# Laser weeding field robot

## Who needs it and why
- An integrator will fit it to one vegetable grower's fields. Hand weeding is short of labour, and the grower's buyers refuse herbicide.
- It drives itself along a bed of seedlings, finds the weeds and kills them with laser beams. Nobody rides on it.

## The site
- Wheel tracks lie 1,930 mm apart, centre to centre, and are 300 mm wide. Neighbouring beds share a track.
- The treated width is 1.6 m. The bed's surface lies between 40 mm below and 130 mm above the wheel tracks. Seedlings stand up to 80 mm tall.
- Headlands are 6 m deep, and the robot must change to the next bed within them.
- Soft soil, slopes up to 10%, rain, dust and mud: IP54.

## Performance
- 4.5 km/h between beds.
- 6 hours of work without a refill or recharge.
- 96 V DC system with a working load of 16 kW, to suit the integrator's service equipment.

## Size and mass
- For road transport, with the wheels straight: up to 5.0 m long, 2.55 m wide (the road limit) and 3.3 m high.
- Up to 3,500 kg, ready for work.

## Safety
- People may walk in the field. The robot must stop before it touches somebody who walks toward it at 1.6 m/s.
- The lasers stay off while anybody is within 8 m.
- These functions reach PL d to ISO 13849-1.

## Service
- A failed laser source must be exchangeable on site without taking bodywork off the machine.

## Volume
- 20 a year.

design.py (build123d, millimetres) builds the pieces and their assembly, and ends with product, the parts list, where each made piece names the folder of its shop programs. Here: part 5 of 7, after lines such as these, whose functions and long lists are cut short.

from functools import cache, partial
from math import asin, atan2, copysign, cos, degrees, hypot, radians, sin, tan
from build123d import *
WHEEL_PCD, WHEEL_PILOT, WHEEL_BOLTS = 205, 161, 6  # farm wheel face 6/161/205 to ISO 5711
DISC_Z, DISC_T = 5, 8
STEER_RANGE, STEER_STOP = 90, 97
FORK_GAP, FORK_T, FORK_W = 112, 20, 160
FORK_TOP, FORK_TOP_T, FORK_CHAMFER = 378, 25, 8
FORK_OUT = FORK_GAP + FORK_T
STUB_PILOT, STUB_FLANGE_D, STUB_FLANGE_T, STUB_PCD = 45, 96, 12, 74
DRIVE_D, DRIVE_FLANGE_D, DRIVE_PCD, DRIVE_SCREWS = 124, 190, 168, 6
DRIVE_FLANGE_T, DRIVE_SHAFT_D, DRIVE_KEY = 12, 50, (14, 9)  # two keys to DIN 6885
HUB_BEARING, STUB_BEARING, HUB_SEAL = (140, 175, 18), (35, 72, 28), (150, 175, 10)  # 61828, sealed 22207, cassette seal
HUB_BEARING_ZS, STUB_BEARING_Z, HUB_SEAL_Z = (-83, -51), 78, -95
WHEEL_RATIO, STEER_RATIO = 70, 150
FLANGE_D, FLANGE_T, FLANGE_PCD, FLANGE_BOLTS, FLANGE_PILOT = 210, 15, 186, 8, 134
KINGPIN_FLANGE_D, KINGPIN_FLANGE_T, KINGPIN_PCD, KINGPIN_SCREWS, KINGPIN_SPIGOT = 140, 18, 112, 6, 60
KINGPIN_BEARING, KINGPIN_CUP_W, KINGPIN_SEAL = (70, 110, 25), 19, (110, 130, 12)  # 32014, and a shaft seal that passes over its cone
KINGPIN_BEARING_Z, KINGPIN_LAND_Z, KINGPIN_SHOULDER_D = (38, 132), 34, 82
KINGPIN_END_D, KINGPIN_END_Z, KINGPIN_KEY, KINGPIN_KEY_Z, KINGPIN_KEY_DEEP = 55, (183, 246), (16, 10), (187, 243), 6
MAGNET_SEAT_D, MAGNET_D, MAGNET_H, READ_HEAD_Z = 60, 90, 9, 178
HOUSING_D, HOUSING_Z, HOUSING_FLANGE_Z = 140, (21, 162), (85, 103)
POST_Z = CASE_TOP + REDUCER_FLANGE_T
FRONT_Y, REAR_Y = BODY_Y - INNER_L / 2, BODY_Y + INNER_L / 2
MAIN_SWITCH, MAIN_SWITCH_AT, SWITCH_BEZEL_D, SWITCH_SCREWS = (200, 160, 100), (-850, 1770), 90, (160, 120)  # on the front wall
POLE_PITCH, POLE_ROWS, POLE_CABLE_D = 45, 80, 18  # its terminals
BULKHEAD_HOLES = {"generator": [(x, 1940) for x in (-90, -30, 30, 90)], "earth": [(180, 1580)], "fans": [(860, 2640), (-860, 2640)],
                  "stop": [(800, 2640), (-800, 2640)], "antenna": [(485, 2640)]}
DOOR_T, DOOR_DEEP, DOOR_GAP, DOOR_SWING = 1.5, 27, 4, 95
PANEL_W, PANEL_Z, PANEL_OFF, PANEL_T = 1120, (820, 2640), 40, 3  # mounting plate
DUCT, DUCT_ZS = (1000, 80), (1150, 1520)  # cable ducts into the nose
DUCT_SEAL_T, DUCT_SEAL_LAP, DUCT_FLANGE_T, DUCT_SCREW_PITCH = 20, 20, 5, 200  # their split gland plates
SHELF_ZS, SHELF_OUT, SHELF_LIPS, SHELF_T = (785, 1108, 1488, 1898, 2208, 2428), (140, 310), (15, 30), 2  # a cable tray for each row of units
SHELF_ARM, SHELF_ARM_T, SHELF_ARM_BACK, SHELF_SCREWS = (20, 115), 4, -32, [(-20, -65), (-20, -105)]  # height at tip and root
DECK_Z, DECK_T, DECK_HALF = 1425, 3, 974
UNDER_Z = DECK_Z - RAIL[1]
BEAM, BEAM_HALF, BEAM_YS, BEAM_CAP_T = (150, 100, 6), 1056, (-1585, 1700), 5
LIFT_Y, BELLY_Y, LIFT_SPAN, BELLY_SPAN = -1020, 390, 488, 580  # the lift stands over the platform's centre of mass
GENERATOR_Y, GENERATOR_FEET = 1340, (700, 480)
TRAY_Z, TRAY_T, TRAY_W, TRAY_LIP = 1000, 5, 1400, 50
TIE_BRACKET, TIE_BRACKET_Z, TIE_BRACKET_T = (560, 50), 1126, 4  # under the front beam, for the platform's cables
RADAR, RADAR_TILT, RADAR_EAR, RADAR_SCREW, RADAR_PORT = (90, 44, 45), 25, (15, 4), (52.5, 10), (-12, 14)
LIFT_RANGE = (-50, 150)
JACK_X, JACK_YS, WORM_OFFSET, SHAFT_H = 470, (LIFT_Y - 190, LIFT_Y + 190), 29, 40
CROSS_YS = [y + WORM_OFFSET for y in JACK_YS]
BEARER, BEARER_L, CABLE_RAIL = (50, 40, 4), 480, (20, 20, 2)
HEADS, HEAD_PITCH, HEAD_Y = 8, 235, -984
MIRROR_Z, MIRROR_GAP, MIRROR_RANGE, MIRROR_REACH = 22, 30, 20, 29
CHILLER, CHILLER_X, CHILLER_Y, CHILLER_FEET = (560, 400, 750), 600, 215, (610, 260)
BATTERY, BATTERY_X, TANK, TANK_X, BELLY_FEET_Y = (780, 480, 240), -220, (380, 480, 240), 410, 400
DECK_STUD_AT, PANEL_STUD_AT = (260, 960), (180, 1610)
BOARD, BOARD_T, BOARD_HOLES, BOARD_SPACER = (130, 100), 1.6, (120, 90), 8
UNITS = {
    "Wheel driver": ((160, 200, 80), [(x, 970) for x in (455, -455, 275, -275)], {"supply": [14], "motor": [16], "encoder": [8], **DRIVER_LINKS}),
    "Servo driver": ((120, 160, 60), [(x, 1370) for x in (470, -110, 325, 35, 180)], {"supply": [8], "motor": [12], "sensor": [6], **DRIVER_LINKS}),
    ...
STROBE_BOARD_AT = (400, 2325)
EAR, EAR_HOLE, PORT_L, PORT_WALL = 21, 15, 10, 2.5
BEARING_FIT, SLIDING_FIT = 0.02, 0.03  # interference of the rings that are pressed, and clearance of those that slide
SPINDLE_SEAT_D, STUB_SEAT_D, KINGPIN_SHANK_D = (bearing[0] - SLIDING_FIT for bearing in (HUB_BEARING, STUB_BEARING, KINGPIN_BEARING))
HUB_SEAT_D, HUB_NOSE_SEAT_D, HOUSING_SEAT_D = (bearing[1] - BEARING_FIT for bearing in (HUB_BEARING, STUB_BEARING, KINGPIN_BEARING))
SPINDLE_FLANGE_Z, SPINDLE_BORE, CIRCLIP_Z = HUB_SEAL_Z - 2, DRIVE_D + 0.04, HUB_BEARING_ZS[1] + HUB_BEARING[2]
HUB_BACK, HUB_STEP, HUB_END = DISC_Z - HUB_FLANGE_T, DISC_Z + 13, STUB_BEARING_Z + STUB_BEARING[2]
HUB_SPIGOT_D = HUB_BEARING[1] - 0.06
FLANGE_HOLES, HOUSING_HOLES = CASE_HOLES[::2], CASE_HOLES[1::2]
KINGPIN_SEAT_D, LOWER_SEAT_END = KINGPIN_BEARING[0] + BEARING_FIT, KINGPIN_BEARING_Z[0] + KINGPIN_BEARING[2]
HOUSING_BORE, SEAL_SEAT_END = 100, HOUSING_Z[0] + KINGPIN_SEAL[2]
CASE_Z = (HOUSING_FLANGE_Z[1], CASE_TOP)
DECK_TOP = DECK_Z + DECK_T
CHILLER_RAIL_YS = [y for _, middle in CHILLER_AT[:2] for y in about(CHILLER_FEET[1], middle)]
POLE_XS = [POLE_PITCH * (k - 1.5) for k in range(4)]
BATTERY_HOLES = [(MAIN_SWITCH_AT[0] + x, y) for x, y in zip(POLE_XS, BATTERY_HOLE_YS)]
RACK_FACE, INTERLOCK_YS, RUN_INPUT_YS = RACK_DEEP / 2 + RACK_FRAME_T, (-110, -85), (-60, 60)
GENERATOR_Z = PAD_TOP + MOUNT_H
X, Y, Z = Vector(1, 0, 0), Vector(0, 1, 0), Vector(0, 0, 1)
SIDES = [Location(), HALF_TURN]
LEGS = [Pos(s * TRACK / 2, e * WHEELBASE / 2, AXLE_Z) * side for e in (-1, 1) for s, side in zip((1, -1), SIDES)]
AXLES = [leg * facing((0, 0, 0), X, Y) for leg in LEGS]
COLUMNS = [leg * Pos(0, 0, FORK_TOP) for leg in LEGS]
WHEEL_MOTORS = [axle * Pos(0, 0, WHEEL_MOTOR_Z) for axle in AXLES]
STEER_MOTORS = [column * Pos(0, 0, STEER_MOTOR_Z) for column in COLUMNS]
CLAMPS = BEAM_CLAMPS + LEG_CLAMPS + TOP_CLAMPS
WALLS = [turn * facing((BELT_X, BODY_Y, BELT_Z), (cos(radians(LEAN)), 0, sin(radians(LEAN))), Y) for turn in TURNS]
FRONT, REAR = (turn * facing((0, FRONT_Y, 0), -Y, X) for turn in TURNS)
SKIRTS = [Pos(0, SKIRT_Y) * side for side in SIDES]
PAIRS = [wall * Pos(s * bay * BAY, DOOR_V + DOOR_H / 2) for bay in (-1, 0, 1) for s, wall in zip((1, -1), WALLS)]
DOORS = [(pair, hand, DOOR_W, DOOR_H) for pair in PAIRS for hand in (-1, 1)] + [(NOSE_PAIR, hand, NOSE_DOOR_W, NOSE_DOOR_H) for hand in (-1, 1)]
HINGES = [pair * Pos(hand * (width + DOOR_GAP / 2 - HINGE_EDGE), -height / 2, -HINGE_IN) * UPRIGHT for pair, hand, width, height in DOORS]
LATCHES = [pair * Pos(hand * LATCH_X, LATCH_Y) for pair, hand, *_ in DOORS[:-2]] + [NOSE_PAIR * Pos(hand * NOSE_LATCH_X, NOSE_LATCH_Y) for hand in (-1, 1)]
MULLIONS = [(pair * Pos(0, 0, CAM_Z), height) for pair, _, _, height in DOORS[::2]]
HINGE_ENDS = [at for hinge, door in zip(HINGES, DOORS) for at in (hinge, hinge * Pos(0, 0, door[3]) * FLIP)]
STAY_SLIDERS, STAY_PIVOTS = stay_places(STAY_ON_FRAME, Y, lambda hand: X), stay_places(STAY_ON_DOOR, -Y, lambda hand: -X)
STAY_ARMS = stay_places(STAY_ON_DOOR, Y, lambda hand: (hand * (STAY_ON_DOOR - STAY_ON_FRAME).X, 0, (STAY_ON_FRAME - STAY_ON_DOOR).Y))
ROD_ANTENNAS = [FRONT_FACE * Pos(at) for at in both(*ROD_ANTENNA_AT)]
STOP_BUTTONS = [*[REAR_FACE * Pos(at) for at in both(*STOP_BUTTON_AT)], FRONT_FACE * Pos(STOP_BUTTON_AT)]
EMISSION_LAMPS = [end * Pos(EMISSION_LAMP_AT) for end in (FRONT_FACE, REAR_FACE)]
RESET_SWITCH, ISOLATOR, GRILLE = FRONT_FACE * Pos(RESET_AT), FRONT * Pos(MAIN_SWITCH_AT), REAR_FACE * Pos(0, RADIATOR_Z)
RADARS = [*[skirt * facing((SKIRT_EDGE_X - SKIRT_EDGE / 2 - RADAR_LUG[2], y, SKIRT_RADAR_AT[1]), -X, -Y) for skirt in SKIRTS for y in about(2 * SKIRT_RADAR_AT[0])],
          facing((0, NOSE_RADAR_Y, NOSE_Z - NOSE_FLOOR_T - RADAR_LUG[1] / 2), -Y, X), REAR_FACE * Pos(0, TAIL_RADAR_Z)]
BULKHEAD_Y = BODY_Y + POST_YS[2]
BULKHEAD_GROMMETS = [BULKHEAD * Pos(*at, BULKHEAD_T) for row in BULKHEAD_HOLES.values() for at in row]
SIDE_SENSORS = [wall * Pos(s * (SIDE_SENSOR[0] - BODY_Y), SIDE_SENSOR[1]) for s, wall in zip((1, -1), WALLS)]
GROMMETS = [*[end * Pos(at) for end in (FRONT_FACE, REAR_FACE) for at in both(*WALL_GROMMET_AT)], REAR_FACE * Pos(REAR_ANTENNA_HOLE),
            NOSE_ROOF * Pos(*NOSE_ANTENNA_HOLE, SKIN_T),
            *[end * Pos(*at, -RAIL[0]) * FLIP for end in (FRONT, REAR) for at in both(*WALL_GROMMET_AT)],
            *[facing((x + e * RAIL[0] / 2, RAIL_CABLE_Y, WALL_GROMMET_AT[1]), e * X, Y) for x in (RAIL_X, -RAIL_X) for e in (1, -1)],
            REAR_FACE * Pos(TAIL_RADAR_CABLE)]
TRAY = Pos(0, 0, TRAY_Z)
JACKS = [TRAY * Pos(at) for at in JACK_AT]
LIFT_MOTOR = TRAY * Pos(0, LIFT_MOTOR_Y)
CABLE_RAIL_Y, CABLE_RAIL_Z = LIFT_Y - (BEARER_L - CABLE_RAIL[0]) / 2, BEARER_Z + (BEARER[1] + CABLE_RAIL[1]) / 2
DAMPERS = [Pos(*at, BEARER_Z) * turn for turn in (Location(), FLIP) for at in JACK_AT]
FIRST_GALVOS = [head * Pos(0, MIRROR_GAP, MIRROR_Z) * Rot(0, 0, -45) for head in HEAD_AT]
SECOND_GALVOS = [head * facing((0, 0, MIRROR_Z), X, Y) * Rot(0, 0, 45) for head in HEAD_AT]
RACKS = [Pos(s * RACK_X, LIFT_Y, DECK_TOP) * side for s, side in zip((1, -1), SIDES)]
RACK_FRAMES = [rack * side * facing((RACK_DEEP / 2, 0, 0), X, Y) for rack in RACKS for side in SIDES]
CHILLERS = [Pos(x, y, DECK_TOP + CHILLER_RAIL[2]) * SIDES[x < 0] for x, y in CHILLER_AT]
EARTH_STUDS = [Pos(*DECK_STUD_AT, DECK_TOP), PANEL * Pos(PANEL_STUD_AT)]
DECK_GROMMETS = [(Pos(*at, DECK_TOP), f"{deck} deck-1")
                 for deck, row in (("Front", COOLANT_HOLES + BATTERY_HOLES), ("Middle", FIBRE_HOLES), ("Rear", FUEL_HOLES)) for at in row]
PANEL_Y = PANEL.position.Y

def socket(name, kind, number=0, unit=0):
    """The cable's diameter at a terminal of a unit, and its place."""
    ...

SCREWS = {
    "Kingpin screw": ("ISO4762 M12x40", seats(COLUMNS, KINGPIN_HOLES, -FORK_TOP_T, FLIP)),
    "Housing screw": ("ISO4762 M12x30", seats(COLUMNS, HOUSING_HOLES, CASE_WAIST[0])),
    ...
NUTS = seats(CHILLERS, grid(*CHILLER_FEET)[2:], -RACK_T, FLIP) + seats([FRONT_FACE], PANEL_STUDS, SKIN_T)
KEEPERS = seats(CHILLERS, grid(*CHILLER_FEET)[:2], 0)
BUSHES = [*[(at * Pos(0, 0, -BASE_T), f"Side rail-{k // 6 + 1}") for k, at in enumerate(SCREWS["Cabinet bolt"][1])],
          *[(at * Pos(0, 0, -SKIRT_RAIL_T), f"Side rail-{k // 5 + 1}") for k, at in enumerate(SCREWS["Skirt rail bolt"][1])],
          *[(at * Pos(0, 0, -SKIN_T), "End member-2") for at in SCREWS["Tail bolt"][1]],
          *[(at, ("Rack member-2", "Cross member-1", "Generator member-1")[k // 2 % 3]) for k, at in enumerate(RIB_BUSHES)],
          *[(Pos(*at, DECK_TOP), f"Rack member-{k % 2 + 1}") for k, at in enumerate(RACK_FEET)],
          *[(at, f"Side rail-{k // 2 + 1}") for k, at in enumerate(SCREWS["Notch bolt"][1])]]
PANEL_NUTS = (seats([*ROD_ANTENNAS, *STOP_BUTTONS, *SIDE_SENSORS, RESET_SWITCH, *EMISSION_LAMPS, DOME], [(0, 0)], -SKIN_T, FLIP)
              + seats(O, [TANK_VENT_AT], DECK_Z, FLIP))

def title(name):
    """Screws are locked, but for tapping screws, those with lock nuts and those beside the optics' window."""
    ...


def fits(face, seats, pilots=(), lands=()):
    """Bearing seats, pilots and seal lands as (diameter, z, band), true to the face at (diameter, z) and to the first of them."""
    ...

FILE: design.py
TOLERANCES = {
    "Kingpin": fits((KINGPIN_FLANGE_D - 12, 0), [(KINGPIN_SEAT_D, KINGPIN_BEARING_Z[0] + 12, "h6"), (KINGPIN_SHANK_D, KINGPIN_BEARING_Z[1] + 12, "h6")],
                    [(KINGPIN_SPIGOT - 0.04, -6, "h7"), (MAGNET_SEAT_D - 0.05, READ_HEAD_Z, "h8"), (KINGPIN_END_D - SLIDING_FIT, sum(KINGPIN_END_Z) / 2, "h6")],
                    [(KINGPIN_SEAL[0], KINGPIN_LAND_Z - 6, "h9")]),
    "Bearing housing": fits((FLANGE_PILOT + 12, HOUSING_FLANGE_Z[1]), [(HOUSING_SEAT_D, z + 12, "JS7") for z in KINGPIN_BEARING_Z],
                            [(FLANGE_PILOT - 0.06, HOUSING_Z[1] - 20, "h7"), (KINGPIN_SEAL[1], SEAL_SEAT_END - 6, "H8")]),
    "Gear case": fits((FLANGE_PILOT + 12, CASE_Z[0]), [], [(FLANGE_PILOT, sum(CASE_Z) / 2, "H7")]),
    "Leg post": fits((FLANGE_PILOT + 12, POST_Z), [], [(FLANGE_PILOT, POST_Z + 8, "H8")]),
    "Spindle": fits((DRIVE_FLANGE_D - 12, -FORK_GAP), [(SPINDLE_SEAT_D, HUB_BEARING_ZS[0] + 9, "h6")], [(SPINDLE_BORE, HUB_BEARING_ZS[0], "H7")],
                    [(HUB_SEAL[0], HUB_SEAL_Z + 5, "h9")]),
    "Stub axle": fits((STUB_FLANGE_D - 8, FORK_OUT), [(STUB_SEAT_D, STUB_BEARING_Z + 8, "h6")], [(STUB_PILOT - 0.04, FORK_OUT - 10, "h7")]),
    "Hub barrel": fits((DRIVE_FLANGE_D, HUB_BACK), [(HUB_SEAT_D, z + 9, "JS7") for z in HUB_BEARING_ZS]),
    "Hub": fits((DRIVE_FLANGE_D, HUB_BACK), [(HUB_NOSE_SEAT_D, STUB_BEARING_Z + 8, "JS7")],
                [(DRIVE_SHAFT_D, DISC_Z, "H7"), (HUB_SPIGOT_D, HUB_BACK - 2, "h7"), (WHEEL_PILOT, DISC_Z + 5, "h9")]),
    "Fork top": fits((KINGPIN_SPIGOT + 20, 0), [], [(KINGPIN_SPIGOT, -FORK_TOP_T / 2, "H7")]),
    "Inner fork leg": fits((DRIVE_D + 20, FORK_T), [], [(DRIVE_D + 0.1, FORK_T / 2, "H9")]),
    "Outer fork leg": fits((STUB_PILOT + 20, FORK_T), [], [(STUB_PILOT, FORK_T / 2, "H7")]),
}


# ---------------------------------------------------------------- bodies, joins and joints


def n(name, *numbers):
    """Copies of a piece, counted from 0."""
    return [f"{title(name)}-{k + 1}" for k in numbers]


def first(count, *names):
    return [copy for name in names for copy in n(name, *range(count))]


def of(k, sets, *names):
    """The copies that belong to set k: one of each piece, and its share of each kind of screw."""
    shares = {name: len(SCREWS[name][1]) // sets if name in SCREWS else 1 for name in names}
    return [copy for name, per in shares.items() for copy in n(name, *range(k * per, (k + 1) * per))]


def all_of(*names):
    return of(0, 1, *names)


def two(k, *names):
    return [copy for name in names for copy in n(name, 2 * k, 2 * k + 1)]


def wheel_bolts(k):
    return n("Wheel bolt", *range(k * WHEEL_BOLTS, (k + 1) * WHEEL_BOLTS))


def point(frame, *at):
    return [round(v, 2) for v in (frame * Pos(*at)).position]


def way(frame, direction=Z):
    return [round(v, 6) for v in (frame * Pos(direction)).position - frame.position]


CORNERS = ["front right", "front left", "rear right", "rear left"]
DOOR_COPIES = [f"{hand} {kind} door-{k + 1}" for kind, pairs in (("louvre", 2), ("fan", 4), ("nose", 1)) for k in range(pairs) for hand in ("Left", "Right")]
MULLION_COPIES, MULLION_GASKETS = [*first(6, "Mullion"), "Nose mullion-1"], [*first(6, "Mullion gasket"), "Nose mullion gasket-1"]
DOOR_GASKETS = [*first(6, "Door gasket"), "Nose gasket-1"]
BODIES, JOINS, JOINTS, LOOPS, COUPLES, DRIVES, STOPS = {"frame": []}, [], [], [], [], [], []


def join(how, these, those):
    JOINS.extend([a, b, how] for a in these for b in those)


def hinge(name, on, frame, at=(0, 0, 0), direction=Z, **more):
    JOINTS.append({"name": name, "type": "hinge", "on": on, "moves": name, "at": point(frame, *at), "axis": way(frame, direction), **more})


def geared(follows, drive, ratio, a, b):
    COUPLES.append({"follows": follows, "drive": drive, "ratio": ratio, "between": [a, b], "unit": True})


# Frame: MAG fillet and flare welds; the deck is stitch welded
RAILS, MEMBERS = first(2, "Side rail"), [*n("End member", 0), *first(2, "Rack member", "Cross member", "Generator member"), *n("End member", 1)]
join("weld", RAILS, MEMBERS + first(2, "Axle beam"))
for deck, members in (("Front", MEMBERS[:3]), ("Middle", MEMBERS[2:5]), ("Rear", MEMBERS[4:])):
    join("weld", [f"{deck} deck-1"], members + RAILS)
for k in range(8):
    join("weld", n("Hanger", k), [MEMBERS[1 + k // 2]] + n("Hanger foot", k))
for k, (_, member) in enumerate(BUSHES):
    join("weld", n("Weld bush", k), [member])
join("weld", first(2, "Tail post"), ["End member-2"])
join("weld", first(4, "Generator pad") + first(1, "Earth stud", "Spill ring", "Spill drain"), ["Rear deck-1"])
join("weld", ["Tie bracket-1"], ["Axle beam-1"])
join("weld", ["Earth stud-2"], ["Mounting plate-1"])
join("weld", first(4, "Chiller rail"), ["Middle deck-1"])
for k, at in enumerate(KEEPERS):
    join("weld", n("Keeper", k), n("Chiller rail", CHILLER_RAIL_YS.index(round(at.position.Y, 1))))
for k, host in enumerate(n("Axle beam", 0, 0, 1, 1) + first(4, "Inner fork leg") + first(2, "Fork top")):
    join("weld", n("Clamp plate", k), [host])

for k, corner in enumerate(CORNERS):
    mine = lambda *names: of(k, 4, *names)
    steer, wheel = f"{corner} steering", f"{corner} wheel"
    plate = n("Front head plate", k) if k < 2 else n("Rear head plate", k - 2)
    join("weld", n("Axle beam", k // 2), mine("Beam cap") + plate)
    join("weld", mine("Leg post"), plate)
    if k < 2:
        join("weld", mine("Packer"), plate + mine("Side rail") + ["End member-1"])
    else:
        join("weld", two(k - 2, "Long gusset", "Short gusset"), plate + n("Side rail", k - 2) + ["Axle beam-2"])
    join("weld", mine("Fork top"), mine("Inner fork leg", "Fork stop pin"))  # in a jig, on mandrels through the two finished bores
    join("press", mine("Kingpin"), n("Kingpin bearing cone", 2 * k) + two(k, "Kingpin key"))
    join("glue", mine("Kingpin"), mine("Encoder ring"))
    join("press", mine("Bearing housing"), two(k, "Kingpin bearing cup") + mine("Kingpin seal"))
    join("press", mine("Leg post"), mine("Post grommet"))
    join("press", mine("Steering stator"), mine("Motor plug"))  # its lock ring is left undrawn
    join("press", mine("Hub barrel"), two(k, "Hub bearing outer ring") + mine("Hub seal"))
    join("press", mine("Hub"), mine("Stub bearing outer ring"))
    join("press", mine("Stub axle"), mine("Tie-down pin"))
    for shaft, sleeve in (("Steering rotor", "Steering reducer input"), ("Wheel rotor", "Wheel gearbox input")):
        join("press", mine(sleeve), mine(shaft))  # keyed push fits that come apart by hand
    clamps = [4 + k] + [8 + k] * (k < 2)
    BODIES[steer] = two(k, "Kingpin bearing cone", "Kingpin key", "Hub bearing inner ring") + mine(
        "Fork top", "Inner fork leg", "Outer fork leg", "Outer leg screw", "Kingpin", "Kingpin screw", "Kingpin nut", "Tab washer", "Encoder ring",
        "Fork stop pin", "Steering reducer output", "Spindle", "Hub circlip", "Stub bearing inner ring", "Stub axle", "Stub screw", "Tie-down pin",
        "Wheel gearbox", "Wheel stator", "Wheel brake", "Wheel encoder", "Wheel drive screw")
    BODIES[steer] += [copy for name in ("Clamp plate", "Cable clamp", "Clamp screw") for copy in n(name, *clamps)]
    BODIES[wheel] = two(k, "Hub bearing outer ring") + wheel_bolts(k) + mine(
        "Hub", "Hub barrel", "Barrel screw", "Stub bearing outer ring", "Hub seal", "Rim", "Tyre", "Wheel gearbox output")
    BODIES[f"{steer} rotor"] = mine("Steering rotor", "Steering reducer input")
    BODIES[f"{wheel} rotor"] = mine("Wheel rotor", "Wheel gearbox input")
    hinge(steer, "frame", COLUMNS[k], (0, 0, sum(HOUSING_Z) / 2), range=[-STEER_RANGE, STEER_RANGE])
    hinge(f"{steer} rotor", "frame", STEER_MOTORS[k], (0, 0, 60))
    hinge(wheel, steer, Pos(LEGS[k].position), direction=X)
    hinge(f"{wheel} rotor", steer, Pos(WHEEL_MOTORS[k].position), direction=X)
    geared(f"{steer} rotor", steer, STEER_RATIO, *mine("Steering reducer input", "Steering reducer output"))
    geared(f"{wheel} rotor", wheel, WHEEL_RATIO, *mine("Wheel gearbox input", "Wheel gearbox output"))
    DRIVES.append({"joint": steer, "by": mine("Steering stator", "Steering rotor"), "rated": 350, "peak": 600, "speed": 30, "brake": True})
    DRIVES.append({"joint": wheel, "by": mine("Wheel stator", "Wheel rotor"), "rated": 800, "peak": 1600, "speed": 250, "brake": True})

# Cabinet, nose, skirts and boxes: TIG stitch welds, ground flush where they show; the nose's seams are welded through.
# The roof's seams and the nose's joint to its back are bedded in butyl tape, which is left undrawn
for k in range(8):
    join("weld", n("Cabinet post", k), n("Base bar", k % 2) + n("Roof bow", k // 2))
for k in range(6):
    posts = n("Cabinet post", k, k + 2)
    join("weld", n("Sill", k) + n("Header", k), posts)
    join("weld", n(("Front", "Middle", "Rear")[k // 2] + " side panel", k % 2) + n("Seal frame", k), posts + n("Sill", k) + n("Header", k))
    join("glue", n("Door gasket", k), n("Seal frame", k))
join("weld", ["Front wall-1"], n("Cabinet post", 0, 1) + n("Roof bow", 0))
join("weld", ["Rear wall-1"], n("Cabinet post", 6, 7) + n("Roof bow", 3))
join("weld", ["Bulkhead-1"], n("Cabinet post", 4, 5) + n("Roof bow", 2))
join("weld", ["Front wall-1"], first(4, "Panel stud") + first(2, "Locating pin", "Slot frame"))
join("glue", ["Radiator gasket-1"], ["Rear wall-1"])
join("press", first(len(BULKHEAD_GROMMETS), "Bulkhead grommet"), ["Bulkhead-1"])
join("press", first(2, "Hose grommet"), ["Nose back-1"])
join("press", ["Hose grommet-3"], ["Nose floor-1"])
join("weld", ["Nose shell-1"], first(1, "Nose roof", "Nose floor", "Nose header") + first(2, "Nose jamb", "Nose fixing bar"))
join("weld", ["Nose seal frame-1"], ["Nose header-1", *first(2, "Nose jamb")])
join("weld", ["Nose back-1"], ["Mounting plate-1"])
join("glue", ["Nose gasket-1"], ["Nose seal frame-1"])
join("weld", ["Nose radar lug-1"], ["Nose floor-1"])
for k in range(len(SHELF_ZS)):
    join("weld", n("Cable tray", k), two(k, "Tray arm"))
for k, frame in enumerate([*first(6, "Seal frame"), "Nose seal frame-1"]):
    join("weld", two(k, "Mullion lug"), [frame])
    join("glue", [MULLION_GASKETS[k]], [MULLION_COPIES[k]])
for k in range(20):
    join("weld", n("Rack runner", k), n("Rack side", k // 5))
for k, hand in enumerate(("Right", "Left")):
    join("weld", two(k, "Rack frame"), two(k, "Rack side"))
    join("weld", two(k, "Radar lug"), n("Skirt edge", k))
    join("weld", n("Skirt", k) + n("Skirt edge", k), n("Skirt rib", *range(3 * k, 3 * k + 3)))
    join("weld", n("Corner box", k), n("Corner box lid", k) + [f"{hand} box floor-1"])
for k, wall in enumerate(["Front wall"] * 2 + ["Tail panel"] * 2 + ["Rear wall", "Nose roof"]):
    join("press", n("Grommet", k), n(wall, 0))
for k, member in enumerate(first(2, "End member", "Side rail"), 3):
    join("press", two(k, "Grommet"), [member])
join("press", first(HEADS, "Platform grommet"), ["Platform-1"])
for k, (_, deck) in enumerate(DECK_GROMMETS):
    join("press", n("Deck grommet", k), [deck])
join("press", n("Grommet", len(GROMMETS) - 1), ["Tail panel-1"])
join("magnet", ["Satellite antenna-1"], ["Nose roof-1"])
join("magnet", ["Satellite antenna-2"], ["End roof-1"])
join("clamp", ["Exhaust bellows-1"], ["Generator-1", "Exhaust pipe-1"])
join("weld", ["Exhaust plate-1"], ["Exhaust pipe-1"])
join("weld", first(2, "Bearer"), ["Platform-1", "Cable rail-1"])
for k in range(8):
    join("weld", n("Lamp bar rod", k), n("Lamp bar tube", k % 2) + n("Camera arm", k // 2))

DOOR_CORNER_COPIES = {k: n("Door corner", *range(4 * k - 48, 4 * k - 44)) if k >= 12 else [] for k in range(14)}
for k, (door, (_, hand, *_)) in enumerate(zip(DOOR_COPIES, DOORS)):
    name, latch, stay, mine = f"door {k + 1}", f"latch {k + 1}", f"stay {k + 1}", lambda *names: of(k, 14, *names)
    below, above, behind = of(k // 2, 6, "Sill", "Header", "Seal frame") if k < 12 else first(1, "Nose floor", "Nose header", "Nose seal frame")
    welded = two(k, "Hinge barrel") + mine("Stay lug") + DOOR_CORNER_COPIES[k]
    join("weld", welded, [door])
    join("weld", n("Stay lug", 14 + k), [behind])
    for pin, barrel, bush, rail in zip(two(k, "Hinge pin"), two(k, "Hinge barrel"), mine("Lower hinge bush", "Upper hinge bush"), (below, above)):
        join("press", [pin], [barrel])
        join("press", [bush], [rail])
    BODIES[name] = [door, *welded, *two(k, "Hinge pin"), *mine("Latch body", "Latch nut", "Stay pivot"), *n("Stay screw", k)]
    BODIES[latch], BODIES[stay] = mine("Latch handle", "Latch cam", "Latch screw"), mine("Stay arm")
    if 4 <= k < 12:
        BODIES[name] += two(k - 4, "Filter fan")
        join("snap", two(k - 4, "Filter fan"), [door])
    if k >= 12:
        BODIES[name] += two(k - 12, "Pull end") + of(k - 12, 2, "Pull bar", "Pull screw")
    hinge(name, "frame", HINGES[k], direction=hand * Z, range=[0, DOOR_SWING], after={latch: 90}, holds_by=[*mine("Latch cam"), MULLION_COPIES[k // 2]])
    hinge(latch, name, LATCHES[k], direction=hand * Z, range=[0, 90], holds_by=mine("Latch handle", "Latch body"))
    hinge(stay, name, STAY_ARMS[k], holds_by=mine("Stay friction slider", "Stay arm"))
    LOOPS.append({"type": "slot", "between": [stay, "frame"], "at": point(STAY_SLIDERS[k], 0, 0, 0), "axis": way(STAY_ARMS[k]), "along": way(STAY_ARMS[k], X)})
    STOPS.append({"joint": name, "at": DOOR_SWING, "between": mine("Stay arm", "Stay friction slider")})

BODIES["platform"] = [*first(4, "Jack spindle", "Damper washer"), "Platform-1", "Cable rail-1", *first(2, "Bearer", "Lamp bar tube"),
                      *first(8, "Damper", "Lamp bar rod"), *first(4, "Camera arm", "Leading camera"),
                      *first(HEADS, "Head body", "Head cover", "Head top plate", "Window plate", "Window", "Window O-ring", "First galvanometer",
                             "Second galvanometer", "Galvo driver", "Beam combiner", "Aiming lens", "Aiming camera", "Platform grommet", "Lamp",
                             "Galvo cap", "Cap O-ring", "Cover O-ring", "Top plate O-ring", "Combiner O-ring", "Head socket", "Head plug"),
                      *all_of("Damper screw", "Head screw", "Cover screw", "Galvo cap screw", "Window screw", "Driver screw", "Combiner screw",
                              "Galvo set screw", "Arm screw", "Lamp screw", "Camera screw")]
JOINTS.append({"name": "lift", "type": "slide", "on": "frame", "moves": "platform", "at": point(JACKS[0], 0, 0, 0), "axis": [0, 0, 1], "range": list(LIFT_RANGE)})
STOPS += [{"joint": "lift", "at": end, "between": ["Jack spindle-1", "Jack housing-1"]} for end in LIFT_RANGE]
DRIVES.append({"joint": "lift", "by": ["Lift motor-1", "Lift motor shaft-1"], "rated": 8000, "peak": 12000, "speed": 8, "brake": True})
BODIES["lift motor shaft"] = ["Lift motor shaft-1", *first(2, "Short lift shaft", "Bevel gearbox input"), *of(2, 3, "Shaft set screw")]
hinge("lift motor shaft", "frame", LIFT_MOTOR, (0, 0, SHAFT_H), Y)
for k, name in enumerate(("front cross shaft", "rear cross shaft")):
    BODIES[name] = two(k, "Jack worm") + two(k, "Long lift shaft") + of(k, 3, "Bevel gearbox output", "Shaft set screw")
    hinge(name, "frame", TRAY, (0, CROSS_YS[k], SHAFT_H), X)
    geared(name, "lift", 360, *n("Jack worm", 2 * k), *n("Jack spindle", 2 * k))
geared("lift motor shaft", "front cross shaft", 2, "Bevel gearbox input-1", "Bevel gearbox output-1")

for k in range(HEADS):
    for which, aim, frames in (("First", "across", FIRST_GALVOS), ("Second", "along", SECOND_GALVOS)):
        name = f"head {k + 1} {aim}"
        BODIES[name] = n(f"{which} mirror", k)
        hinge(name, "platform", frames[k], (0, 0, MIRROR_REACH + 20), range=[-MIRROR_RANGE, MIRROR_RANGE])
        DRIVES.append({"joint": name, "by": n(f"{which} galvanometer", k) + BODIES[name], "rated": 0.02, "peak": 0.08, "speed": 2000})


# ---------------------------------------------------------------- order of assembly


def put(copies, direction=None, travel=0):
    copies = [copies] if isinstance(copies, str) else copies
    return [{"put": copies, **({"from": list(direction), "travel": travel} if direction is not None else {})}]


def drive_in(name, k=0, sets=1, travel=0):
    """Steps for the screws of set k: one for each way that they come from."""
    size, places = SCREWS[name]
    ways = {}
    for copy in of(k, sets, name):
        ways.setdefault(tuple(way(places[int(copy.rpartition("-")[2]) - 1])), []).append(copy)
    return [step for direction, copies in ways.items() for step in put(copies, direction, travel or float(size.rpartition("x")[2]) + 5)]


def drive_singly(name, k=0, sets=1, travel=0):
    size, places = SCREWS[name]
    per = len(places) // sets
    return each(name, places, range(k * per, (k + 1) * per), travel or float(size.rpartition("x")[2]) + 5)


def each(name, places, numbers, travel, sign=1):
    """Copies that come along their own z."""
    return [step for k in numbers for step in put(n(name, k), way(places[k], sign * Z), travel)]


def group(name, *steps):
    return [{"group": name, "steps": [step for part in steps for step in part]}]


def frame_order():
    steps = put("Side rail-1") + put(MEMBERS, Z, 150) + put("Side rail-2", -X, 100) + put(first(2, "Axle beam"), -Z, 100)
    steps += put(n("Beam cap", 0, 2), X, 50) + put(n("Beam cap", 1, 3), -X, 50) + put(first(2, "Packer"), -Z, 120)
    steps += put(first(4, "Long gusset", "Short gusset") + ["Tie bracket-1"], -Z, 120)
    steps += put(first(2, "Front head plate", "Rear head plate"), -Z, 50) + put(first(4, "Leg post"), -Z, 50) + put(first(4, "Clamp plate"), -Z, 20)
    steps += put(first(8, "Hanger"), -Z, 50) + put(first(8, "Hanger foot"), -Z, 50) + put(first(1, "Front deck", "Middle deck", "Rear deck"), Z, 50)
    steps += put(first(2, "Tail post") + ["Spill drain-1"], -Z, 50) + put(first(4, "Generator pad") + first(1, "Earth stud", "Spill ring"), Z, 20)
    steps += each("Weld bush", [at for at, _ in BUSHES], range(len(BUSHES)), 20)
    steps += put(first(4, "Chiller rail"), Z, 20) + put(first(8, "Keeper"), Z, 20) + each("Grommet", GROMMETS, range(6, 14), 12)
    return steps + put(first(len(DECK_GROMMETS), "Deck grommet"), Z, 12) + drive_in("Notch bolt")


def leg_order(k):
    """Each ring that is a press fit is pressed on its own face, while that lies open; its mate slides."""
    mine, out, name = lambda *names: of(k, 4, *names), Vector(way(AXLES[k])), CORNERS[k]
    cones, cups, keys = (two(k, piece) for piece in ("Kingpin bearing cone", "Kingpin bearing cup", "Kingpin key"))
    inboard, outboard = (list(rings) for rings in zip(two(k, "Hub bearing inner ring"), two(k, "Hub bearing outer ring")))
    clamps = [4 + k] + [8 + k] * (k < 2)
    leg_bolts = [{"put": [bolt], "path": [[0, 0, -50], way(COLUMNS[k], Vector(at))]} for bolt, at in zip(mine("Leg bolt"), FLANGE_HOLES)]
    return (group(f"{name} housing", put(mine("Bearing housing")), put(cups[0], -Z, 50), put(mine("Kingpin seal"), -Z, 20), put(cups[1], Z, 40),
                  drive_in("Housing stop screw", k, 4))
            + group(f"{name} column", put(mine("Kingpin")), put(cones[0], Z, 220), put(f"@{name} housing", Z, 240), put(cones[1], Z, 130),
                    put(mine("Tab washer"), Z, 100), put(mine("Kingpin nut"), Z, 100), put(mine("Encoder ring"), Z, 80), put(keys[0], out, 20),
                    put(keys[1], -out, 20), put(mine("Gear case"), Z, 160), drive_singly("Housing screw", k, 4), put(mine("Encoder read head"), -out, 60),
                    put(mine("Steering reducer", "Steering reducer output", "Steering reducer input"), Z, 160),
                    put(mine("Steering stator", "Steering rotor", "Steering brake", "Steering encoder"), Z, 80), drive_in("Steering motor screw", k, 4))
            + put(f"@{name} column", -Z, 160) + leg_bolts + put(mine("Motor plug"), -out, 60) + put(mine("Post grommet"), -out, 80)
            + group(f"{name} fork", put(mine("Fork top")), put(mine("Inner fork leg"), -Z, 30), put(mine("Fork stop pin"), Z, 30),
                    each("Clamp plate", CLAMPS, clamps, 20))
            + put(f"@{name} fork", -Z, 100) + drive_in("Kingpin screw", k, 4)
            + group(f"{name} hub", put(mine("Hub barrel")), put(inboard, -out, 40), put(outboard, out, 45), put(mine("Hub seal"), -out, 20),
                    put(mine("Spindle"), -out, 85), put(mine("Hub circlip"), out, 25), put(mine("Hub"), out, 20), drive_in("Barrel screw", k, 4),
                    put(mine("Stub bearing inner ring", "Stub bearing outer ring"), out, 35))
            + put(mine("Wheel gearbox", "Wheel gearbox output", "Wheel gearbox input"), -out, 180) + put(f"@{name} hub", out, 160)
            + put(mine("Wheel stator", "Wheel rotor", "Wheel brake", "Wheel encoder"), -out, 60) + drive_in("Wheel drive screw", k, 4, 200)
            + put(mine("Rim", "Tyre"), out, 240) + put(wheel_bolts(k), out, 35) + put(mine("Outer fork leg"), out, 30) + drive_in("Outer leg screw", k, 4)
            + put(mine("Stub axle"), out, 70) + drive_in("Stub screw", k, 4) + put(mine("Tie-down pin"), Z, 70)
            + each("Cable clamp", CLAMPS, [k, *clamps], 20) + each("Clamp screw", CLAMPS, [k, *clamps], 40))


def lift_order():
    bevel = lambda k: of(k, 2, "Bevel gearbox", "Bevel gearbox output", "Bevel gearbox input")
    jacks = [step for k in range(4) for step in put(of(k, 4, "Jack housing", "Jack worm", "Jack spindle"), X if k % 2 else -X, 40)]
    return (group("lift", put(["Lift motor-1", "Lift motor shaft-1"]), put("Short lift shaft-1", -Y, 40), put("Short lift shaft-2", Y, 40),
                  put(bevel(0), -Y, 40), put(bevel(1), Y, 40), put(n("Long lift shaft", 0, 2), -X, 40), put(n("Long lift shaft", 1, 3), X, 40), jacks,
                  put("Lift tray-1", -Z, 330), drive_in("Lift screw"), drive_in("Shaft set screw"))
            + put("@lift", -Z, 200) + drive_in("Tray bolt", 0, 2))


def head_order(k):
    mine = lambda *names: of(k, HEADS, *names)
    return group(f"head {k + 1}", put(mine("Head body")), put(mine("First galvanometer", "First mirror"), Z, 140),
                 put(mine("Second galvanometer", "Second mirror"), X, 75), drive_in("Galvo set screw", k, HEADS), put(mine("Window O-ring"), -Z, 10),
                 put(mine("Window"), -Z, 10), put(mine("Window plate"), -Z, 15), drive_in("Window screw", k, HEADS), put(mine("Galvo driver"), -Y, 50),
                 drive_in("Driver screw", k, HEADS), put(mine("Cap O-ring"), X, 60), put(mine("Galvo cap"), X, 60), drive_in("Galvo cap screw", k, HEADS, 70),
                 put(mine("Top plate O-ring"), Z, 10), put(mine("Head top plate"), Z, 20), put(mine("Head socket"), Z, 20),
                 put(mine("Cover O-ring"), -Y, 50), put(mine("Head cover"), -Y, 50), drive_in("Cover screw", k, HEADS),
                 put(mine("Combiner O-ring"), -X, 70), put(mine("Beam combiner"), -X, 70),
                 drive_in("Combiner screw", k, HEADS), put(mine("Aiming lens"), -X, 20), put(mine("Aiming camera"), -X, 20))


def platform_order():
    heads = [step for k in range(HEADS) for step in put(f"@head {k + 1}", -Z, 80)]
    return ([step for k in range(HEADS) for step in head_order(k)]
            + group("lamp bar", put(first(2, "Lamp bar tube")), put(first(8, "Lamp bar rod"), Z, 20), put(first(4, "Camera arm"), Z, 20),
                    put(first(HEADS, "Lamp"), Z, 240), put(all_of("Lamp screw"), -Z, 40), put(first(4, "Leading camera"), -Y, 50), drive_in("Camera screw"))
            + group("platform", put("Platform-1"), put(first(2, "Bearer"), Z, 20), put("Cable rail-1", Z, 20), put(first(HEADS, "Platform grommet"), Z, 12),
                    put("@lamp bar", -Z, 30), drive_in("Arm screw"), heads, drive_in("Head screw"), put(first(HEADS, "Head plug"), Z, 30),
                    each("Damper", DAMPERS, range(8), 30))
            + put("@platform", -Z, 300) + put(first(4, "Damper washer"), -Z, 20)
            + [{"put": all_of("Damper screw"), "path": [[0, 0, -95], [0, 30, 0], [0, 0, -300]]}])


def equipment_order():
    steps = put(two(0, "Chiller"), X, 700) + put(two(1, "Chiller"), -X, 700) + drive_in("Chiller screw") + each("Lock nut", NUTS, range(8), 20)
    for k in range(2):
        cases = n("Laser converter", k) + n("Laser source", *range(4 * k, 4 * k + 4))
        runners = n("Rack runner", *range(10 * k, 10 * k + 10))
        steps += group(f"rack {k + 1}", put(two(k, "Rack side")), put(runners, way(RACKS[k], X), 500), each("Rack frame", RACK_FRAMES, (2 * k, 2 * k + 1), 20),
                       put(cases, way(RACKS[k], X), 560), drive_in("Rack screw", k, 2)) + put(f"@rack {k + 1}", Z, 50)
    steps += drive_in("Rack bolt") + put(["Deck filler-1", "Tank vent-1"], Z, 100) + put(["Filler nut-1", "Panel nut-12"], -Z, 60)
    steps += put(first(4, "Generator mount"), Z, 30) + put("Generator-1", Z, 50) + drive_in("Generator bolt") + put("Exhaust bellows-1", Z, 60)
    return (steps + group("belly", put("Belly tray-1"), put(["Battery-1", "Fuel tank-1"], Z, 20), drive_in("Belly screw"))
            + put("@belly", -Z, 320) + drive_in("Tray bolt", 1, 2))


def door_order(k):
    mine, out = lambda *names: of(k, 14, *names), Vector(way(DOORS[k][0]))
    steps = put(DOOR_COPIES[k]) + put(mine("Stay lug") + DOOR_CORNER_COPIES[k], -out, 40) + put(two(k, "Hinge barrel"), -out, 40)
    steps += put(mine("Latch body", "Latch handle"), out, 60) + put(mine("Latch nut"), -out, 60)
    if 4 <= k < 12:
        steps += put(two(k - 4, "Filter fan"), out, 120)
    if k >= 12:
        steps += put(two(k - 12, "Pull end") + n("Pull bar", k - 12), out, 20) + drive_in("Pull screw", k - 12, 2)
    return group(f"door {k + 1}", steps)


def lug_order(k):
    return put(two(k, "Mullion lug") + two(7 + k, "Stay lug"), way(MULLIONS[k][0], -Z), 560)


def seal_order(k):
    out = way(MULLIONS[k][0])
    return put(DOOR_GASKETS[k], out, 60) + put(MULLION_COPIES[k], out, 60) + drive_in("Mullion screw", k, 7) + put(MULLION_GASKETS[k], out, 60)


def hang_door(k):
    """The pins, the stay and the cam are fitted with the door open; here they come from behind it"""
    mine, out, up = lambda *names: of(k, 14, *names), Vector(way(DOORS[k][0])), Vector(way(HINGES[k]))
    away = [list(out * -150), [0, 0, 1300]] if k < 12 else [list(out * -700)]
    pins = [{"put": [pin], "path": [list(up * 60 * s), way(DOORS[k][0], -DOORS[k][1] * 45 * X), *away]} for pin, s in zip(two(k, "Hinge pin"), (1, -1))]
    inside = [{"put": copies, "path": away} for copies in (mine("Latch cam"), mine("Latch screw"), mine("Stay arm", "Stay pivot", "Stay friction slider"))]
    inside += [{"put": n("Stay screw", j), "path": [list(up * 15 * s), *away]} for j, s in ((k, -1), (14 + k, 1))]
    bushes = put(mine("Lower hinge bush"), up, 15) + put(mine("Hinge shim"), up, 15) + put(mine("Upper hinge bush"), -up, 15)
    return bushes + put(f"@door {k + 1}", out, 130) + pins + inside


def cabinet_order():
    steps = put(first(2, "Base bar")) + put(first(8, "Cabinet post"), Z, 20)
    for k in range(6):
        steps += put(n("Sill", k) + n("Header", k), way(PAIRS[k]), 60)
    steps += put(first(4, "Roof bow"), Z, 20) + put("Bulkhead-1", Y, 1300)
    for k in range(2):
        steps += put(of(k, 2, "Front side panel", "Middle side panel", "Rear side panel"), way(WALLS[k]), 20)
    steps += each("Seal frame", PAIRS, range(6), 60, -1) + put("Front wall-1", -Y, 20) + put("Rear wall-1", Y, 20)
    steps += put(first(4, "Panel stud") + first(2, "Locating pin"), Y, 150)
    steps += put(first(2, "Slot frame") + first(len(BULKHEAD_GROMMETS), "Bulkhead grommet"), -Y, 20)
    steps += [{"put": ["Radiator gasket-1"], "path": [[0, -100, 0], [0, 0, 1300]]}] + put("Radiator grille-1", Y, 20) + drive_in("Grille screw")
    steps += [step for order in (lug_order, seal_order) for k in range(6) for step in order(k)]
    steps += [step for k in range(12) for step in hang_door(k)]
    steps += each("Rod antenna", ROD_ANTENNAS, range(2), 30) + each("Emergency stop button", STOP_BUTTONS, range(3), 50)
    steps += each("Side sensor", SIDE_SENSORS, range(2), 30) + put("Reset switch-1", -Y, 50) + each("Emission lamp", EMISSION_LAMPS, range(2), 50)
    steps += each("Panel nut", PANEL_NUTS, range(10), 45)
    steps += [{"put": ["Main switch-1"], "path": [[0, 150, 0], [100, 0, 0], [0, 0, 1100]]}] + drive_in("Main switch screw")
    bolts = [{"put": n("Cabinet bolt", k), "path": [[0, 0, 25], way(SIDES[k // 6], -20 * X), [0, 0, 130], way(SIDES[k // 6], Vector(-25, 250 * (-1) ** k, 0)), [0, 0, 1200]]}
             for k in range(12)]
    exhaust = group("exhaust", put("Exhaust pipe-1"), put("Exhaust plate-1", Y, 140)) + [{"put": ["@exhaust"], "path": [[0, 0, 33], [0, -260, 0], [0, 0, 400]]}]
    return ([step for k in range(12) for step in door_order(k)] + group("cabinet", steps) + put("@cabinet", Z, 1100) + bolts
            + exhaust + drive_in("Exhaust screw"))


def box_order(k, hand):
    return group(f"box {k + 1}", put(n("Corner box", k)), put(n("Corner box lid", k), Z, 20), put(f"{hand} box floor-1", -Z, 20),
                 drive_in("Chin screw", k, 2))


def nose_order():
    devices = [copy for name, (_, places, _) in UNITS.items() for copy in first(len(places), name)]
    trays = [step for k in range(len(SHELF_ZS)) for step in group(f"cable tray {k + 1}", put(n("Cable tray", k)), put(n("Tray arm", 2 * k), -X, 20),
                                                                  put(n("Tray arm", 2 * k + 1), X, 20))]
    return (trays
            + group("controls", put("Nose back-1"), put("Mounting plate-1", -Y, 20), put("Earth stud-2", -Y, 20),
                    put(["Floor duct seal-1", "Cabinet duct seal-1"], Y, 20), drive_in("Duct screw"), put(devices, -Y, 20), drive_in("Unit screw"),
                    put(first(4, "Board spacer") + first(2, "Hose grommet"), -Y, 20), put("Strobe board-1", -Y, 20), drive_in("Board screw"),
                    *[put(f"@cable tray {k + 1}", -Y, 180) for k in range(len(SHELF_ZS))], drive_in("Cable tray screw"))
            + door_order(12) + door_order(13) + box_order(0, "Right") + box_order(1, "Left")
            + group("nose", put("Nose shell-1"), put(first(2, "Nose fixing bar"), -Y, 20), put(first(2, "Nose jamb"), Y, 60),
                    put("Nose header-1", Y, 60), put("Nose seal frame-1", Y, 560), lug_order(6),
                    put("Nose floor-1", -Z, 20), put("Nose radar lug-1", -Z, 20), put("Nose roof-1", Z, 20),
                    put("@box 1", X, 20), put("@box 2", -X, 20), drive_in("Corner box screw", travel=120),
                    seal_order(6), hang_door(12), hang_door(13), put(["Dome camera-1", "Dome camera eye-1"], -Y, 30), put("Panel nut-11", Y, 30),
                    put("Hose grommet-3", Z, 12), put("Safety radar-5", -Y, 20), drive_in("Radar screw", 4, len(RADARS)))
            + put("@controls", -Y, 50) + each("Lock nut", NUTS, range(8, 12), 25)
            + put("@nose", -Y, 400) + drive_singly("Nose frame bolt", travel=110) + drive_singly("Nose bolt", travel=120)
            + put(["Middle roof-1", *first(2, "End roof")], Z, 40) + drive_in("Roof screw"))

def skin_order():
    steps = put("Tail panel-1", Y, 120) + drive_in("Tail bolt") + drive_in("Tail screw") + put("Safety radar-6", Y, 20) + drive_in("Radar screw", 5, len(RADARS))
    for k in range(2):
        steps += group(f"skirt {k + 1}", put(n("Skirt", k)), put(n("Skirt rib", *range(3 * k, 3 * k + 3)), way(SKIRTS[k], -X), 140),
                       put(n("Skirt edge", k), -Z, 20), put(two(k, "Radar lug"), way(SKIRTS[k], -X), 20), put(n("Skirt rail", k), way(SKIRTS[k], X), 100),
                       drive_in("Skirt bolt", k, 2), put(n("Skirt nut", *range(5 * k, 5 * k + 5)), Z, 20),
                       put(two(k, "Safety radar"), way(SKIRTS[k], -X), 20), drive_in("Radar screw", k, 3))
        steps += [{"put": [f"@skirt {k + 1}"], "path": [[0, 0, -85], way(SKIRTS[k], 380 * X)]}]
        steps += [{"put": of(k, 2, "Skirt rail bolt"), "path": [[0, 0, -25], way(SKIRTS[k], -120 * X), [0, -110, 0], [0, 0, -1000]]}]
        steps += drive_in("Rib bolt", k, 2)
    for k, end in enumerate((FRONT, REAR)):
        steps += put(of(k, 2, "Right lidar bracket", "Left lidar bracket"), way(end), 20) + drive_in("Lidar bracket screw", k, 2)
    return (steps + put(first(4, "Lidar"), Z, 20) + drive_in("Lidar screw") + each("Grommet", GROMMETS, [*range(6), 14], 12)
            + put(first(2, "Satellite antenna"), Z, 20))


ORDER = (frame_order() + [step for k in range(4) for step in leg_order(k)] + equipment_order() + lift_order() + cabinet_order() + nose_order()
         + platform_order() + skin_order())


# ---------------------------------------------------------------- cables, fibres and hoses
#
# Rails
#   96 V bus       generator (20 kW, 210 A, fuse 250 A) and battery (105 Ah, 315 A peak, own fuse), 2 x 70 mm2 each > main switch, which opens both
#                  poles of both and leaves nothing to drain the battery > the main fuse box's bars
#   96 V switched  bus > fuse 355 A > two contactors in series > branch fuse box, 2 x 120 mm2. The second closes once the precharge resistor
#                  across it has filled the drives' capacitors (4.4 A, about 1 s)
#                  > 63 A and 10 mm2 to each of 4 wheel drivers (46 A, 100 A for 2 s) and 2 laser converters (42 A)
#                  > 20 A and 2.5 mm2 to each of 5 servo drivers (12 A, 30 A for 2 s)
#   48 V           laser converters > 25 A and 4 mm2 to each of 8 laser sources (19 A)
#   96 V           bus > 16 A to each of 4 chillers (9 A), 40 A and 6 mm2 to the control converter (17 A), 20 A and 2.5 mm2 to the fan converter (11 A)
#   24 V controls  control converter (2,400 W) > control fuse box > galvo drivers 576 W, computers 300, lamps 216, brakes and drivers' logic 205,
#                  switch 60, cameras 46, cooler 30, sensors and radars 46, controllers, radio, receiver, coils and warning lamps 43: 1,520 W, 63%
#   24 V fans      fan converter (1,500 W) > 16 fans: 960 W, 64%
#   earth          the bus floats, watched by the insulation monitor; generator and mounting plate are bonded to the frame's stud
# Loads and inputs
#   wheel motor and its brake        wheel driver of that corner, 16 mm cable; its encoder has an 8 mm cable to the same driver
#   steering motor, brake, encoder   servo driver of that corner, 12 mm hybrid cable; the kingpin's read head has a 6 mm cable to it
#   lift motor, brake, encoder       fifth servo driver, 12 mm hybrid cable; the four jacks' end switches lie in series on its limit inputs, 6 mm
#   the nine drivers                 travel controller, CAN from driver to driver; 24 V for logic and brakes from the control fuse box, in one
#                                    chain for the wheels (5 A) and one for the servos (3.5 A), 10 A and 1.5 mm2 each
#   chillers, fan converter          run only while the travel controller holds their run inputs, 5 mm: at work, and for two minutes after it
#   generator, battery's BMS         travel controller, CAN, 6 mm each: it starts the engine, and holds the charge to what the BMS allows
#   galvanometers                    the head's driver, 3 mm leads; a vision computer feeds two heads by 7 mm hybrid cables
#   aiming and leading cameras       PoE from the vision computers and the switch, as has the dome camera
#   laser sources                    trigger from the vision computers; light by fibre to the heads
#   lamps                            strobe board, in groups of three, two and three (3.4 A at most), triggered by the first vision computer
#   lidars, side sensors             travel controller, 24 V and data in one 6 mm cable each
#   fans                             fan converter, one 5 mm cable for each door. All blow in: the middle bay's air passes the chillers (10 kW, 10 K) and
#                                    leaves by deck and louvres; the engine bay's leaves through the radiator
# Safety controller
#   inputs    each stop button and the radio stop on two channels of their own; the reset key; the mirror contacts of both contactors and of the
#             precharge relay; the four chillers' flow switches; the six radars, by CANopen Safety, on which a silent sensor counts as a person
#   outputs   each contactor's coil, the precharge relay, safe torque off from driver to driver, each rack's laser interlocks, the engine's fuel valve,
#             both emission lamps, which light 5 s before the interlocks close
#   A stop drops all outputs, and the brakes close without current. They stay off until the key is turned with every mirror contact shut,
#   and the radars then find their fields clear.
#   A person under the robot or within 2.5 m of it stops travel and lasers: torque off, contactors open, brakes shut. From 1.42 m/s the robot
#   runs 0.36 m in the 0.25 s of response and 0.34 m under its brakes, while a person walks 1.15 m: 1.85 m in all.
#   Lost flow, or a person anywhere in the radars' 9 m, drops the laser interlocks, and needs the key too.
#   The lidars only find the way. The travel controller can ask for a stop, but enables nothing.
# The cables are tied to the nose's trays and to each arm that they pass, and every 300 mm along frame and roof; the ties are left undrawn

CABLES, DUCT_HOLES = [], []
FLOOR_DUCT, CABINET_DUCT = DUCT_ZS
DUCT_Y, ROOF_RUN_Z, AISLE_Z = FRONT_Y + 70, BULKHEAD_HOLES["fans"][0][1], BULKHEAD_HOLES["earth"][0][1]
BLUE, FIBRE, POWER, EARTH = "#2446b4 rubber", "#e2c21c rubber", "#e8701a rubber", "#7fae2a rubber"
NOSE_BEND, ABREAST, CLIMB_ROOM = 3.5, 13, 56  # bend radius in diameters; cables side by side on a tray; room beside its arms


def cable(d, *route, finish="black rubber", bend=10):
    """Runs through corner points, rounded to bend diameters where the legs allow. A body's name, or another bend, holds for the points after it."""
    body, points, bends = "frame", [], []
    for item in route:
        if isinstance(item, str):
            body = item
        elif isinstance(item, (int, float)):
            bend = item
        else:
            points.append((body, Vector(item)))
            bends.append(bend)
    legs = [b - a for (_, a), (_, b) in zip(points, points[1:])]
    ways = [leg.normalized() for leg in legs]
    wanted = [0, *(bend * d * tan(radians(a.get_angle(b) / 2)) for a, b, bend in zip(ways, ways[1:], bends[1:])), 0]
    shares = [min(1, 0.96 * leg.length / max(a + b, 1)) for leg, a, b in zip(legs, wanted, wanted[1:])]
    through = [(*points[0], ways[0])]
    for k, (on, corner) in enumerate(points[1:-1]):
        back = wanted[k + 1] * min(shares[k:k + 2])
        through += [(on, corner - ways[k] * back, ways[k]), (on, corner + ways[k + 1] * back, ways[k + 1])] if back > 0.5 else [(on, corner, ways[k])]
    through.append((*points[-1], ways[-1]))
    CABLES.append({"d": d, "finish": finish, "through": [[on, [round(v, 1) for v in p], [round(v, 3) for v in w]] for on, p, w in through]})


def board_socket(d, x, edge=-1):
    return d, Vector(STROBE_BOARD_AT[0] + x, PANEL_Y - BOARD_SPACER - BOARD_T - 4, STROBE_BOARD_AT[1] + edge * BOARD[1] / 2)


def on_tray(d, x, height):
    """The next cable's place at x on the tray under a height. The thin ones lie three deep."""
    layer, lane = divmod(len(CABLES), ABREAST)
    near, far = SHELF_OUT[0] + NOSE_BEND * d, SHELF_OUT[1] - d
    return Vector(x, PANEL_Y - near - (far - near) * lane / (ABREAST - 1), max(z for z in SHELF_ZS if z < height) + 0.7 * d + (d * (layer % 3) if d < 7 else 0))


def lead_out(d, start, rise=0):
    """From a socket to its tray."""
    rest = on_tray(d, start.X, start.Z + rise)
    return [start, Vector(start.X, start.Y, rest.Z), rest]


def room_to_turn(d, a, b):
    return abs(a - b) > 2 * NOSE_BEND * d


def along_trays(d, a, b):
    """From a to b. Between two trays a cable climbs outside their nearer ends."""
    if a.Z == b.Z:
        return [a, b]
    x = copysign(PANEL_W / 2 + SHELF_ARM_T + min(NOSE_BEND * d + 7 * (len(CABLES) // ABREAST % 4), CLIMB_ROOM), a.X + b.X)
    return [a] * room_to_turn(d, a.X, x) + [Vector(x, a.Y, a.Z), Vector(x, b.Y, b.Z)] + [b] * room_to_turn(d, b.X, x)


def wire(a, b, finish="black rubber", rise=0):
    (*start, first_rest), (*end, last_rest) = lead_out(*a), lead_out(*b, rise)
    cable(a[0], *start, *along_trays(a[0], first_rest, last_rest), *end[::-1], finish=finish, bend=NOSE_BEND)


def run(d, start, lane, height, *route, lead=None, bend=10, **more):
    """From a socket in the nose through a duct's gland plate, at x = lane."""
    (*drop, rest), mouth = lead_out(d, Vector(start)), on_tray(d, lane, height)
    if rest.Z == mouth.Z and not room_to_turn(d, rest.X, lane):
        lead = lead or [start, start - Z * 3 * d]
    inside = [*lead, (lane, lead[-1].Y, height)] if lead else [*drop, *along_trays(d, rest, mouth), (lane, PANEL_Y - 30, height)]
    DUCT_HOLES.append((lane, height, d))
    cable(d, NOSE_BEND, *inside, (lane, FRONT_Y + DUCT_SEAL_T, height), bend, *route, **more)


def on(frame, *points):
    return [point(frame, *p) for p in points]


def by_aisle(lane, row, y):
    """From the cabinet's duct between the racks, then over the chillers' rails as far as y."""
    return lane, CABINET_DUCT + row, (lane, -700, CABINET_DUCT + row), (lane, -400, AISLE_Z + row), (lane, y, AISLE_Z + row)


def by_roof(lane, row, x, y):
    return lane, CABINET_DUCT + row, (lane, DUCT_Y, CABINET_DUCT + row), (lane, DUCT_Y, ROOF_RUN_Z), (x, DUCT_Y + 150, ROOF_RUN_Z), (x, y, ROOF_RUN_Z)


def to_generator(lane, hole):
    x, z = BULKHEAD_HOLES["generator"][hole]
    return *by_aisle(lane, -20, BULKHEAD_Y - 200), (x, BULKHEAD_Y - 200, z), (x, BULKHEAD_Y - 10, z), (x, GENERATOR_Y - 500, z)


def to_battery(x):
    return BATTERY_X + x, TRAY_Z + 170, (BATTERY_X + x, BELLY_Y - BATTERY[1] / 2 - 30, TRAY_Z + 170)


def to_front_wall(lane, fitting, reach):
    behind, end = on(fitting, (0, 0, -reach), (0, 0, -40))
    climb = [(lane, *behind[1:])] * (end[2] > MAIN_SWITCH_AT[1])
    return lane, CABINET_DUCT + 20, (lane, behind[1], CABINET_DUCT + 20), *climb, behind, end


def to_platform(lane, row, x, y, rise=4):
    """From the floor duct over the tie bracket, then in a slack loop to the platform's cable rail at x, and on as far as y."""
    tied, laid = TIE_BRACKET_Z + 4, CABLE_RAIL_Z + CABLE_RAIL[1] / 2 + rise
    dip = [(lane, DUCT_Y - 25, FLOOR_DUCT + row), (lane, BEAM_YS[0] - 50, tied)] * (row > 0)
    return lane, FLOOR_DUCT + row, *dip, (lane, -1480, tied), "platform", (0.85 * x, -1440, laid), (x, -1340, laid), (x, y, laid)


def pole(k, row, reach):
    """A terminal of the main switch, and a corner behind it."""
    return on(ISOLATOR, *[(POLE_XS[k], row * POLE_ROWS / 2, -z) for z in (MAIN_SWITCH[2] + PORT_L, reach)])


MAIN, BRANCH, CONTROL, TRAVEL, SAFETY, SWITCH = (partial(socket, name) for name in (
    "Main fuse box", "Branch fuse box", "Control fuse box", "Travel controller", "Safety controller", "Network switch"))

# Supply
for k, s in enumerate((-1, 1)):
    (x, y), (lane, z, terminal), under = BATTERY_HOLES[k], to_battery(220 + 30 * s), UNDER_Z - 40
    cable(POLE_CABLE_D, terminal, (lane, -400, z), (lane, -650, under), (lane, y, under), (x, y, under), (x, y, DECK_Z - 10), *pole(k, -1, y - FRONT_Y)[::-1],
          finish=POWER, bend=5)
    (start, behind), (lane, z, *aisle) = pole(2 + k, -1, 400 - 30 * k), to_generator(20 * s, 1 + k)
    cable(POLE_CABLE_D, start, behind, (lane, *behind[1:]), (lane, behind[1], z), *aisle, finish=POWER, bend=5)
for k, terminal in enumerate(MAIN(kind, j) for kind in ("battery", "generator") for j in range(2)):
    (end, behind), lane, z = pole(k, 1, 325 - 25 * k), -165 - 30 * k, CABINET_DUCT - 20
    run(*terminal, lane, z, (lane, behind[1], z), (lane, *behind[1:]), behind, end, finish=POWER, bend=5)
wire(MAIN("feed", 0), socket("Contactor", "in"), POWER)
wire(socket("Contactor", "out"), socket("Contactor", "in", unit=1), POWER)
wire(socket("Contactor", "out", unit=1), BRANCH("feed", 0), POWER)
wire(MAIN("feed", 1), BRANCH("feed", 1), POWER)
wire(socket("Precharge unit", "resistor"), socket("Contactor", "precharge", unit=1), POWER)
wire(MAIN("control"), socket("Control converter", "in"), POWER)
wire(socket("Control converter", "out"), CONTROL("feed"))
wire(MAIN("fan"), socket("Fan converter", "in"), POWER)
(x, y), (stud,) = DECK_STUD_AT, on(EARTH_STUDS[1], (0, 0, 20))
cable(8, (x, GENERATOR_Y - GENERATOR_FEET[1] / 2 - 40, GENERATOR_Z + 35), (x, y, GENERATOR_Z + 35), (x, y, DECK_TOP + 20), finish=EARTH)
run(8, stud, *by_aisle(stud[0], 0, BULKHEAD_Y + 60), (x, y - 70, DECK_TOP + 9), (x, y - 6.5, DECK_TOP + 9), lead=[Vector(stud), Vector(stud) - Y * 100], finish=EARTH)
for name, kind in (("Wheel driver", "wheel"), ("Servo driver", "servo")):
    for k in range(len(UNITS[name][1])):
        wire(BRANCH(kind, k), socket(name, "supply", unit=k), POWER)
NETWORKED = [*[("Vision computer", k) for k in range(4)], ("Travel controller", 0), ("Satellite receiver", 0), ("Radio", 0)]
for j, (name, k) in enumerate([*NETWORKED, ("Network switch", 0), ("Safety controller", 0), ("Cabinet cooler", 0)]):
    wire(CONTROL("unit", j), socket(name, "supply", unit=k))

# Signals
for j, (name, k) in enumerate(NETWORKED):
    wire(SWITCH("network", j), socket(name, "network", unit=k), BLUE)
SERVO_CHAIN, WHEEL_CHAIN = [("Servo driver", k) for k in (1, 3, 4, 2, 0)], [("Wheel driver", k) for k in (0, 2, 3, 1)]
for source, kind, chain in ((TRAVEL("bus"), "bus", SERVO_CHAIN + WHEEL_CHAIN), (SAFETY("torque off"), "torque off", SERVO_CHAIN + WHEEL_CHAIN),
                            (CONTROL("logic", 0), "logic", SERVO_CHAIN), (CONTROL("logic", 1), "logic", WHEEL_CHAIN)):
    for start, (name, k) in zip([source, *[socket(name, kind, 1, k) for name, k in chain]], chain):
        wire(start, socket(name, kind, 0, k))
wire(TRAVEL("fan"), socket("Fan converter", "run"))
run_input = lambda k, j: on(CHILLERS[k], *[(-CHILLER[0] / 2 - out, RUN_INPUT_YS[j], 120) for out in (16, 60)])
run(*TRAVEL("chiller"), *by_aisle(150, 0, run_input(0, 0)[0][1] - 100), *run_input(0, 0)[::-1])
for a, b in ((0, 1), (1, 3), (3, 2)):
    cable(5, *run_input(a, 1), *run_input(b, 0)[::-1])
run(*TRAVEL("battery"), *to_battery(130))
run(*TRAVEL("generator"), *to_generator(-45, 0))
wire(CONTROL("strobe"), board_socket(8, -45))
wire(socket("Vision computer", "strobe"), board_socket(5, 7.5, 1), rise=BOARD[1])

# Stop chain
wire(SAFETY("radio"), socket("Radio", "stop"))
wire(SAFETY("travel"), TRAVEL("safety"))
wire(SAFETY("precharge"), socket("Precharge unit", "coil"))
run(*SAFETY("generator"), *to_generator(45, 3))
for k, (x, _) in enumerate(BULKHEAD_HOLES["stop"]):
    wire(SAFETY("contactor", k), socket("Contactor", "coil", unit=k))
    run(*SAFETY("button", k), *by_roof(copysign(380, x), 20, x - 5, REAR_Y - 140), *on(STOP_BUTTONS[k], (0, 0, -140), (0, 0, -40)))
run(*SAFETY("lamp", 1), *by_roof(365, 20, BULKHEAD_HOLES["stop"][0][0] + 5, REAR_Y - 120), *on(EMISSION_LAMPS[1], (0, 0, -120), (0, 0, -40)))
run(*SAFETY("button", 2), *to_front_wall(-365, STOP_BUTTONS[2], 110))
run(*SAFETY("reset"), *to_front_wall(-350, RESET_SWITCH, 130))
run(*SAFETY("lamp"), *to_front_wall(-335, EMISSION_LAMPS[0], 110))

# Radars: down a rib of each skirt and along its edge; the right chain goes on to the tail
radar_port = lambda k, side: point(RADARS[k], side * (RADAR[0] / 2 + PORT_L), *RADAR_PORT)
down_rib = lambda y, port: [(copysign(x, port[0]), y, z) for x, z in ((975, 900), (960, 520))] + [(port[0], y, port[2])]
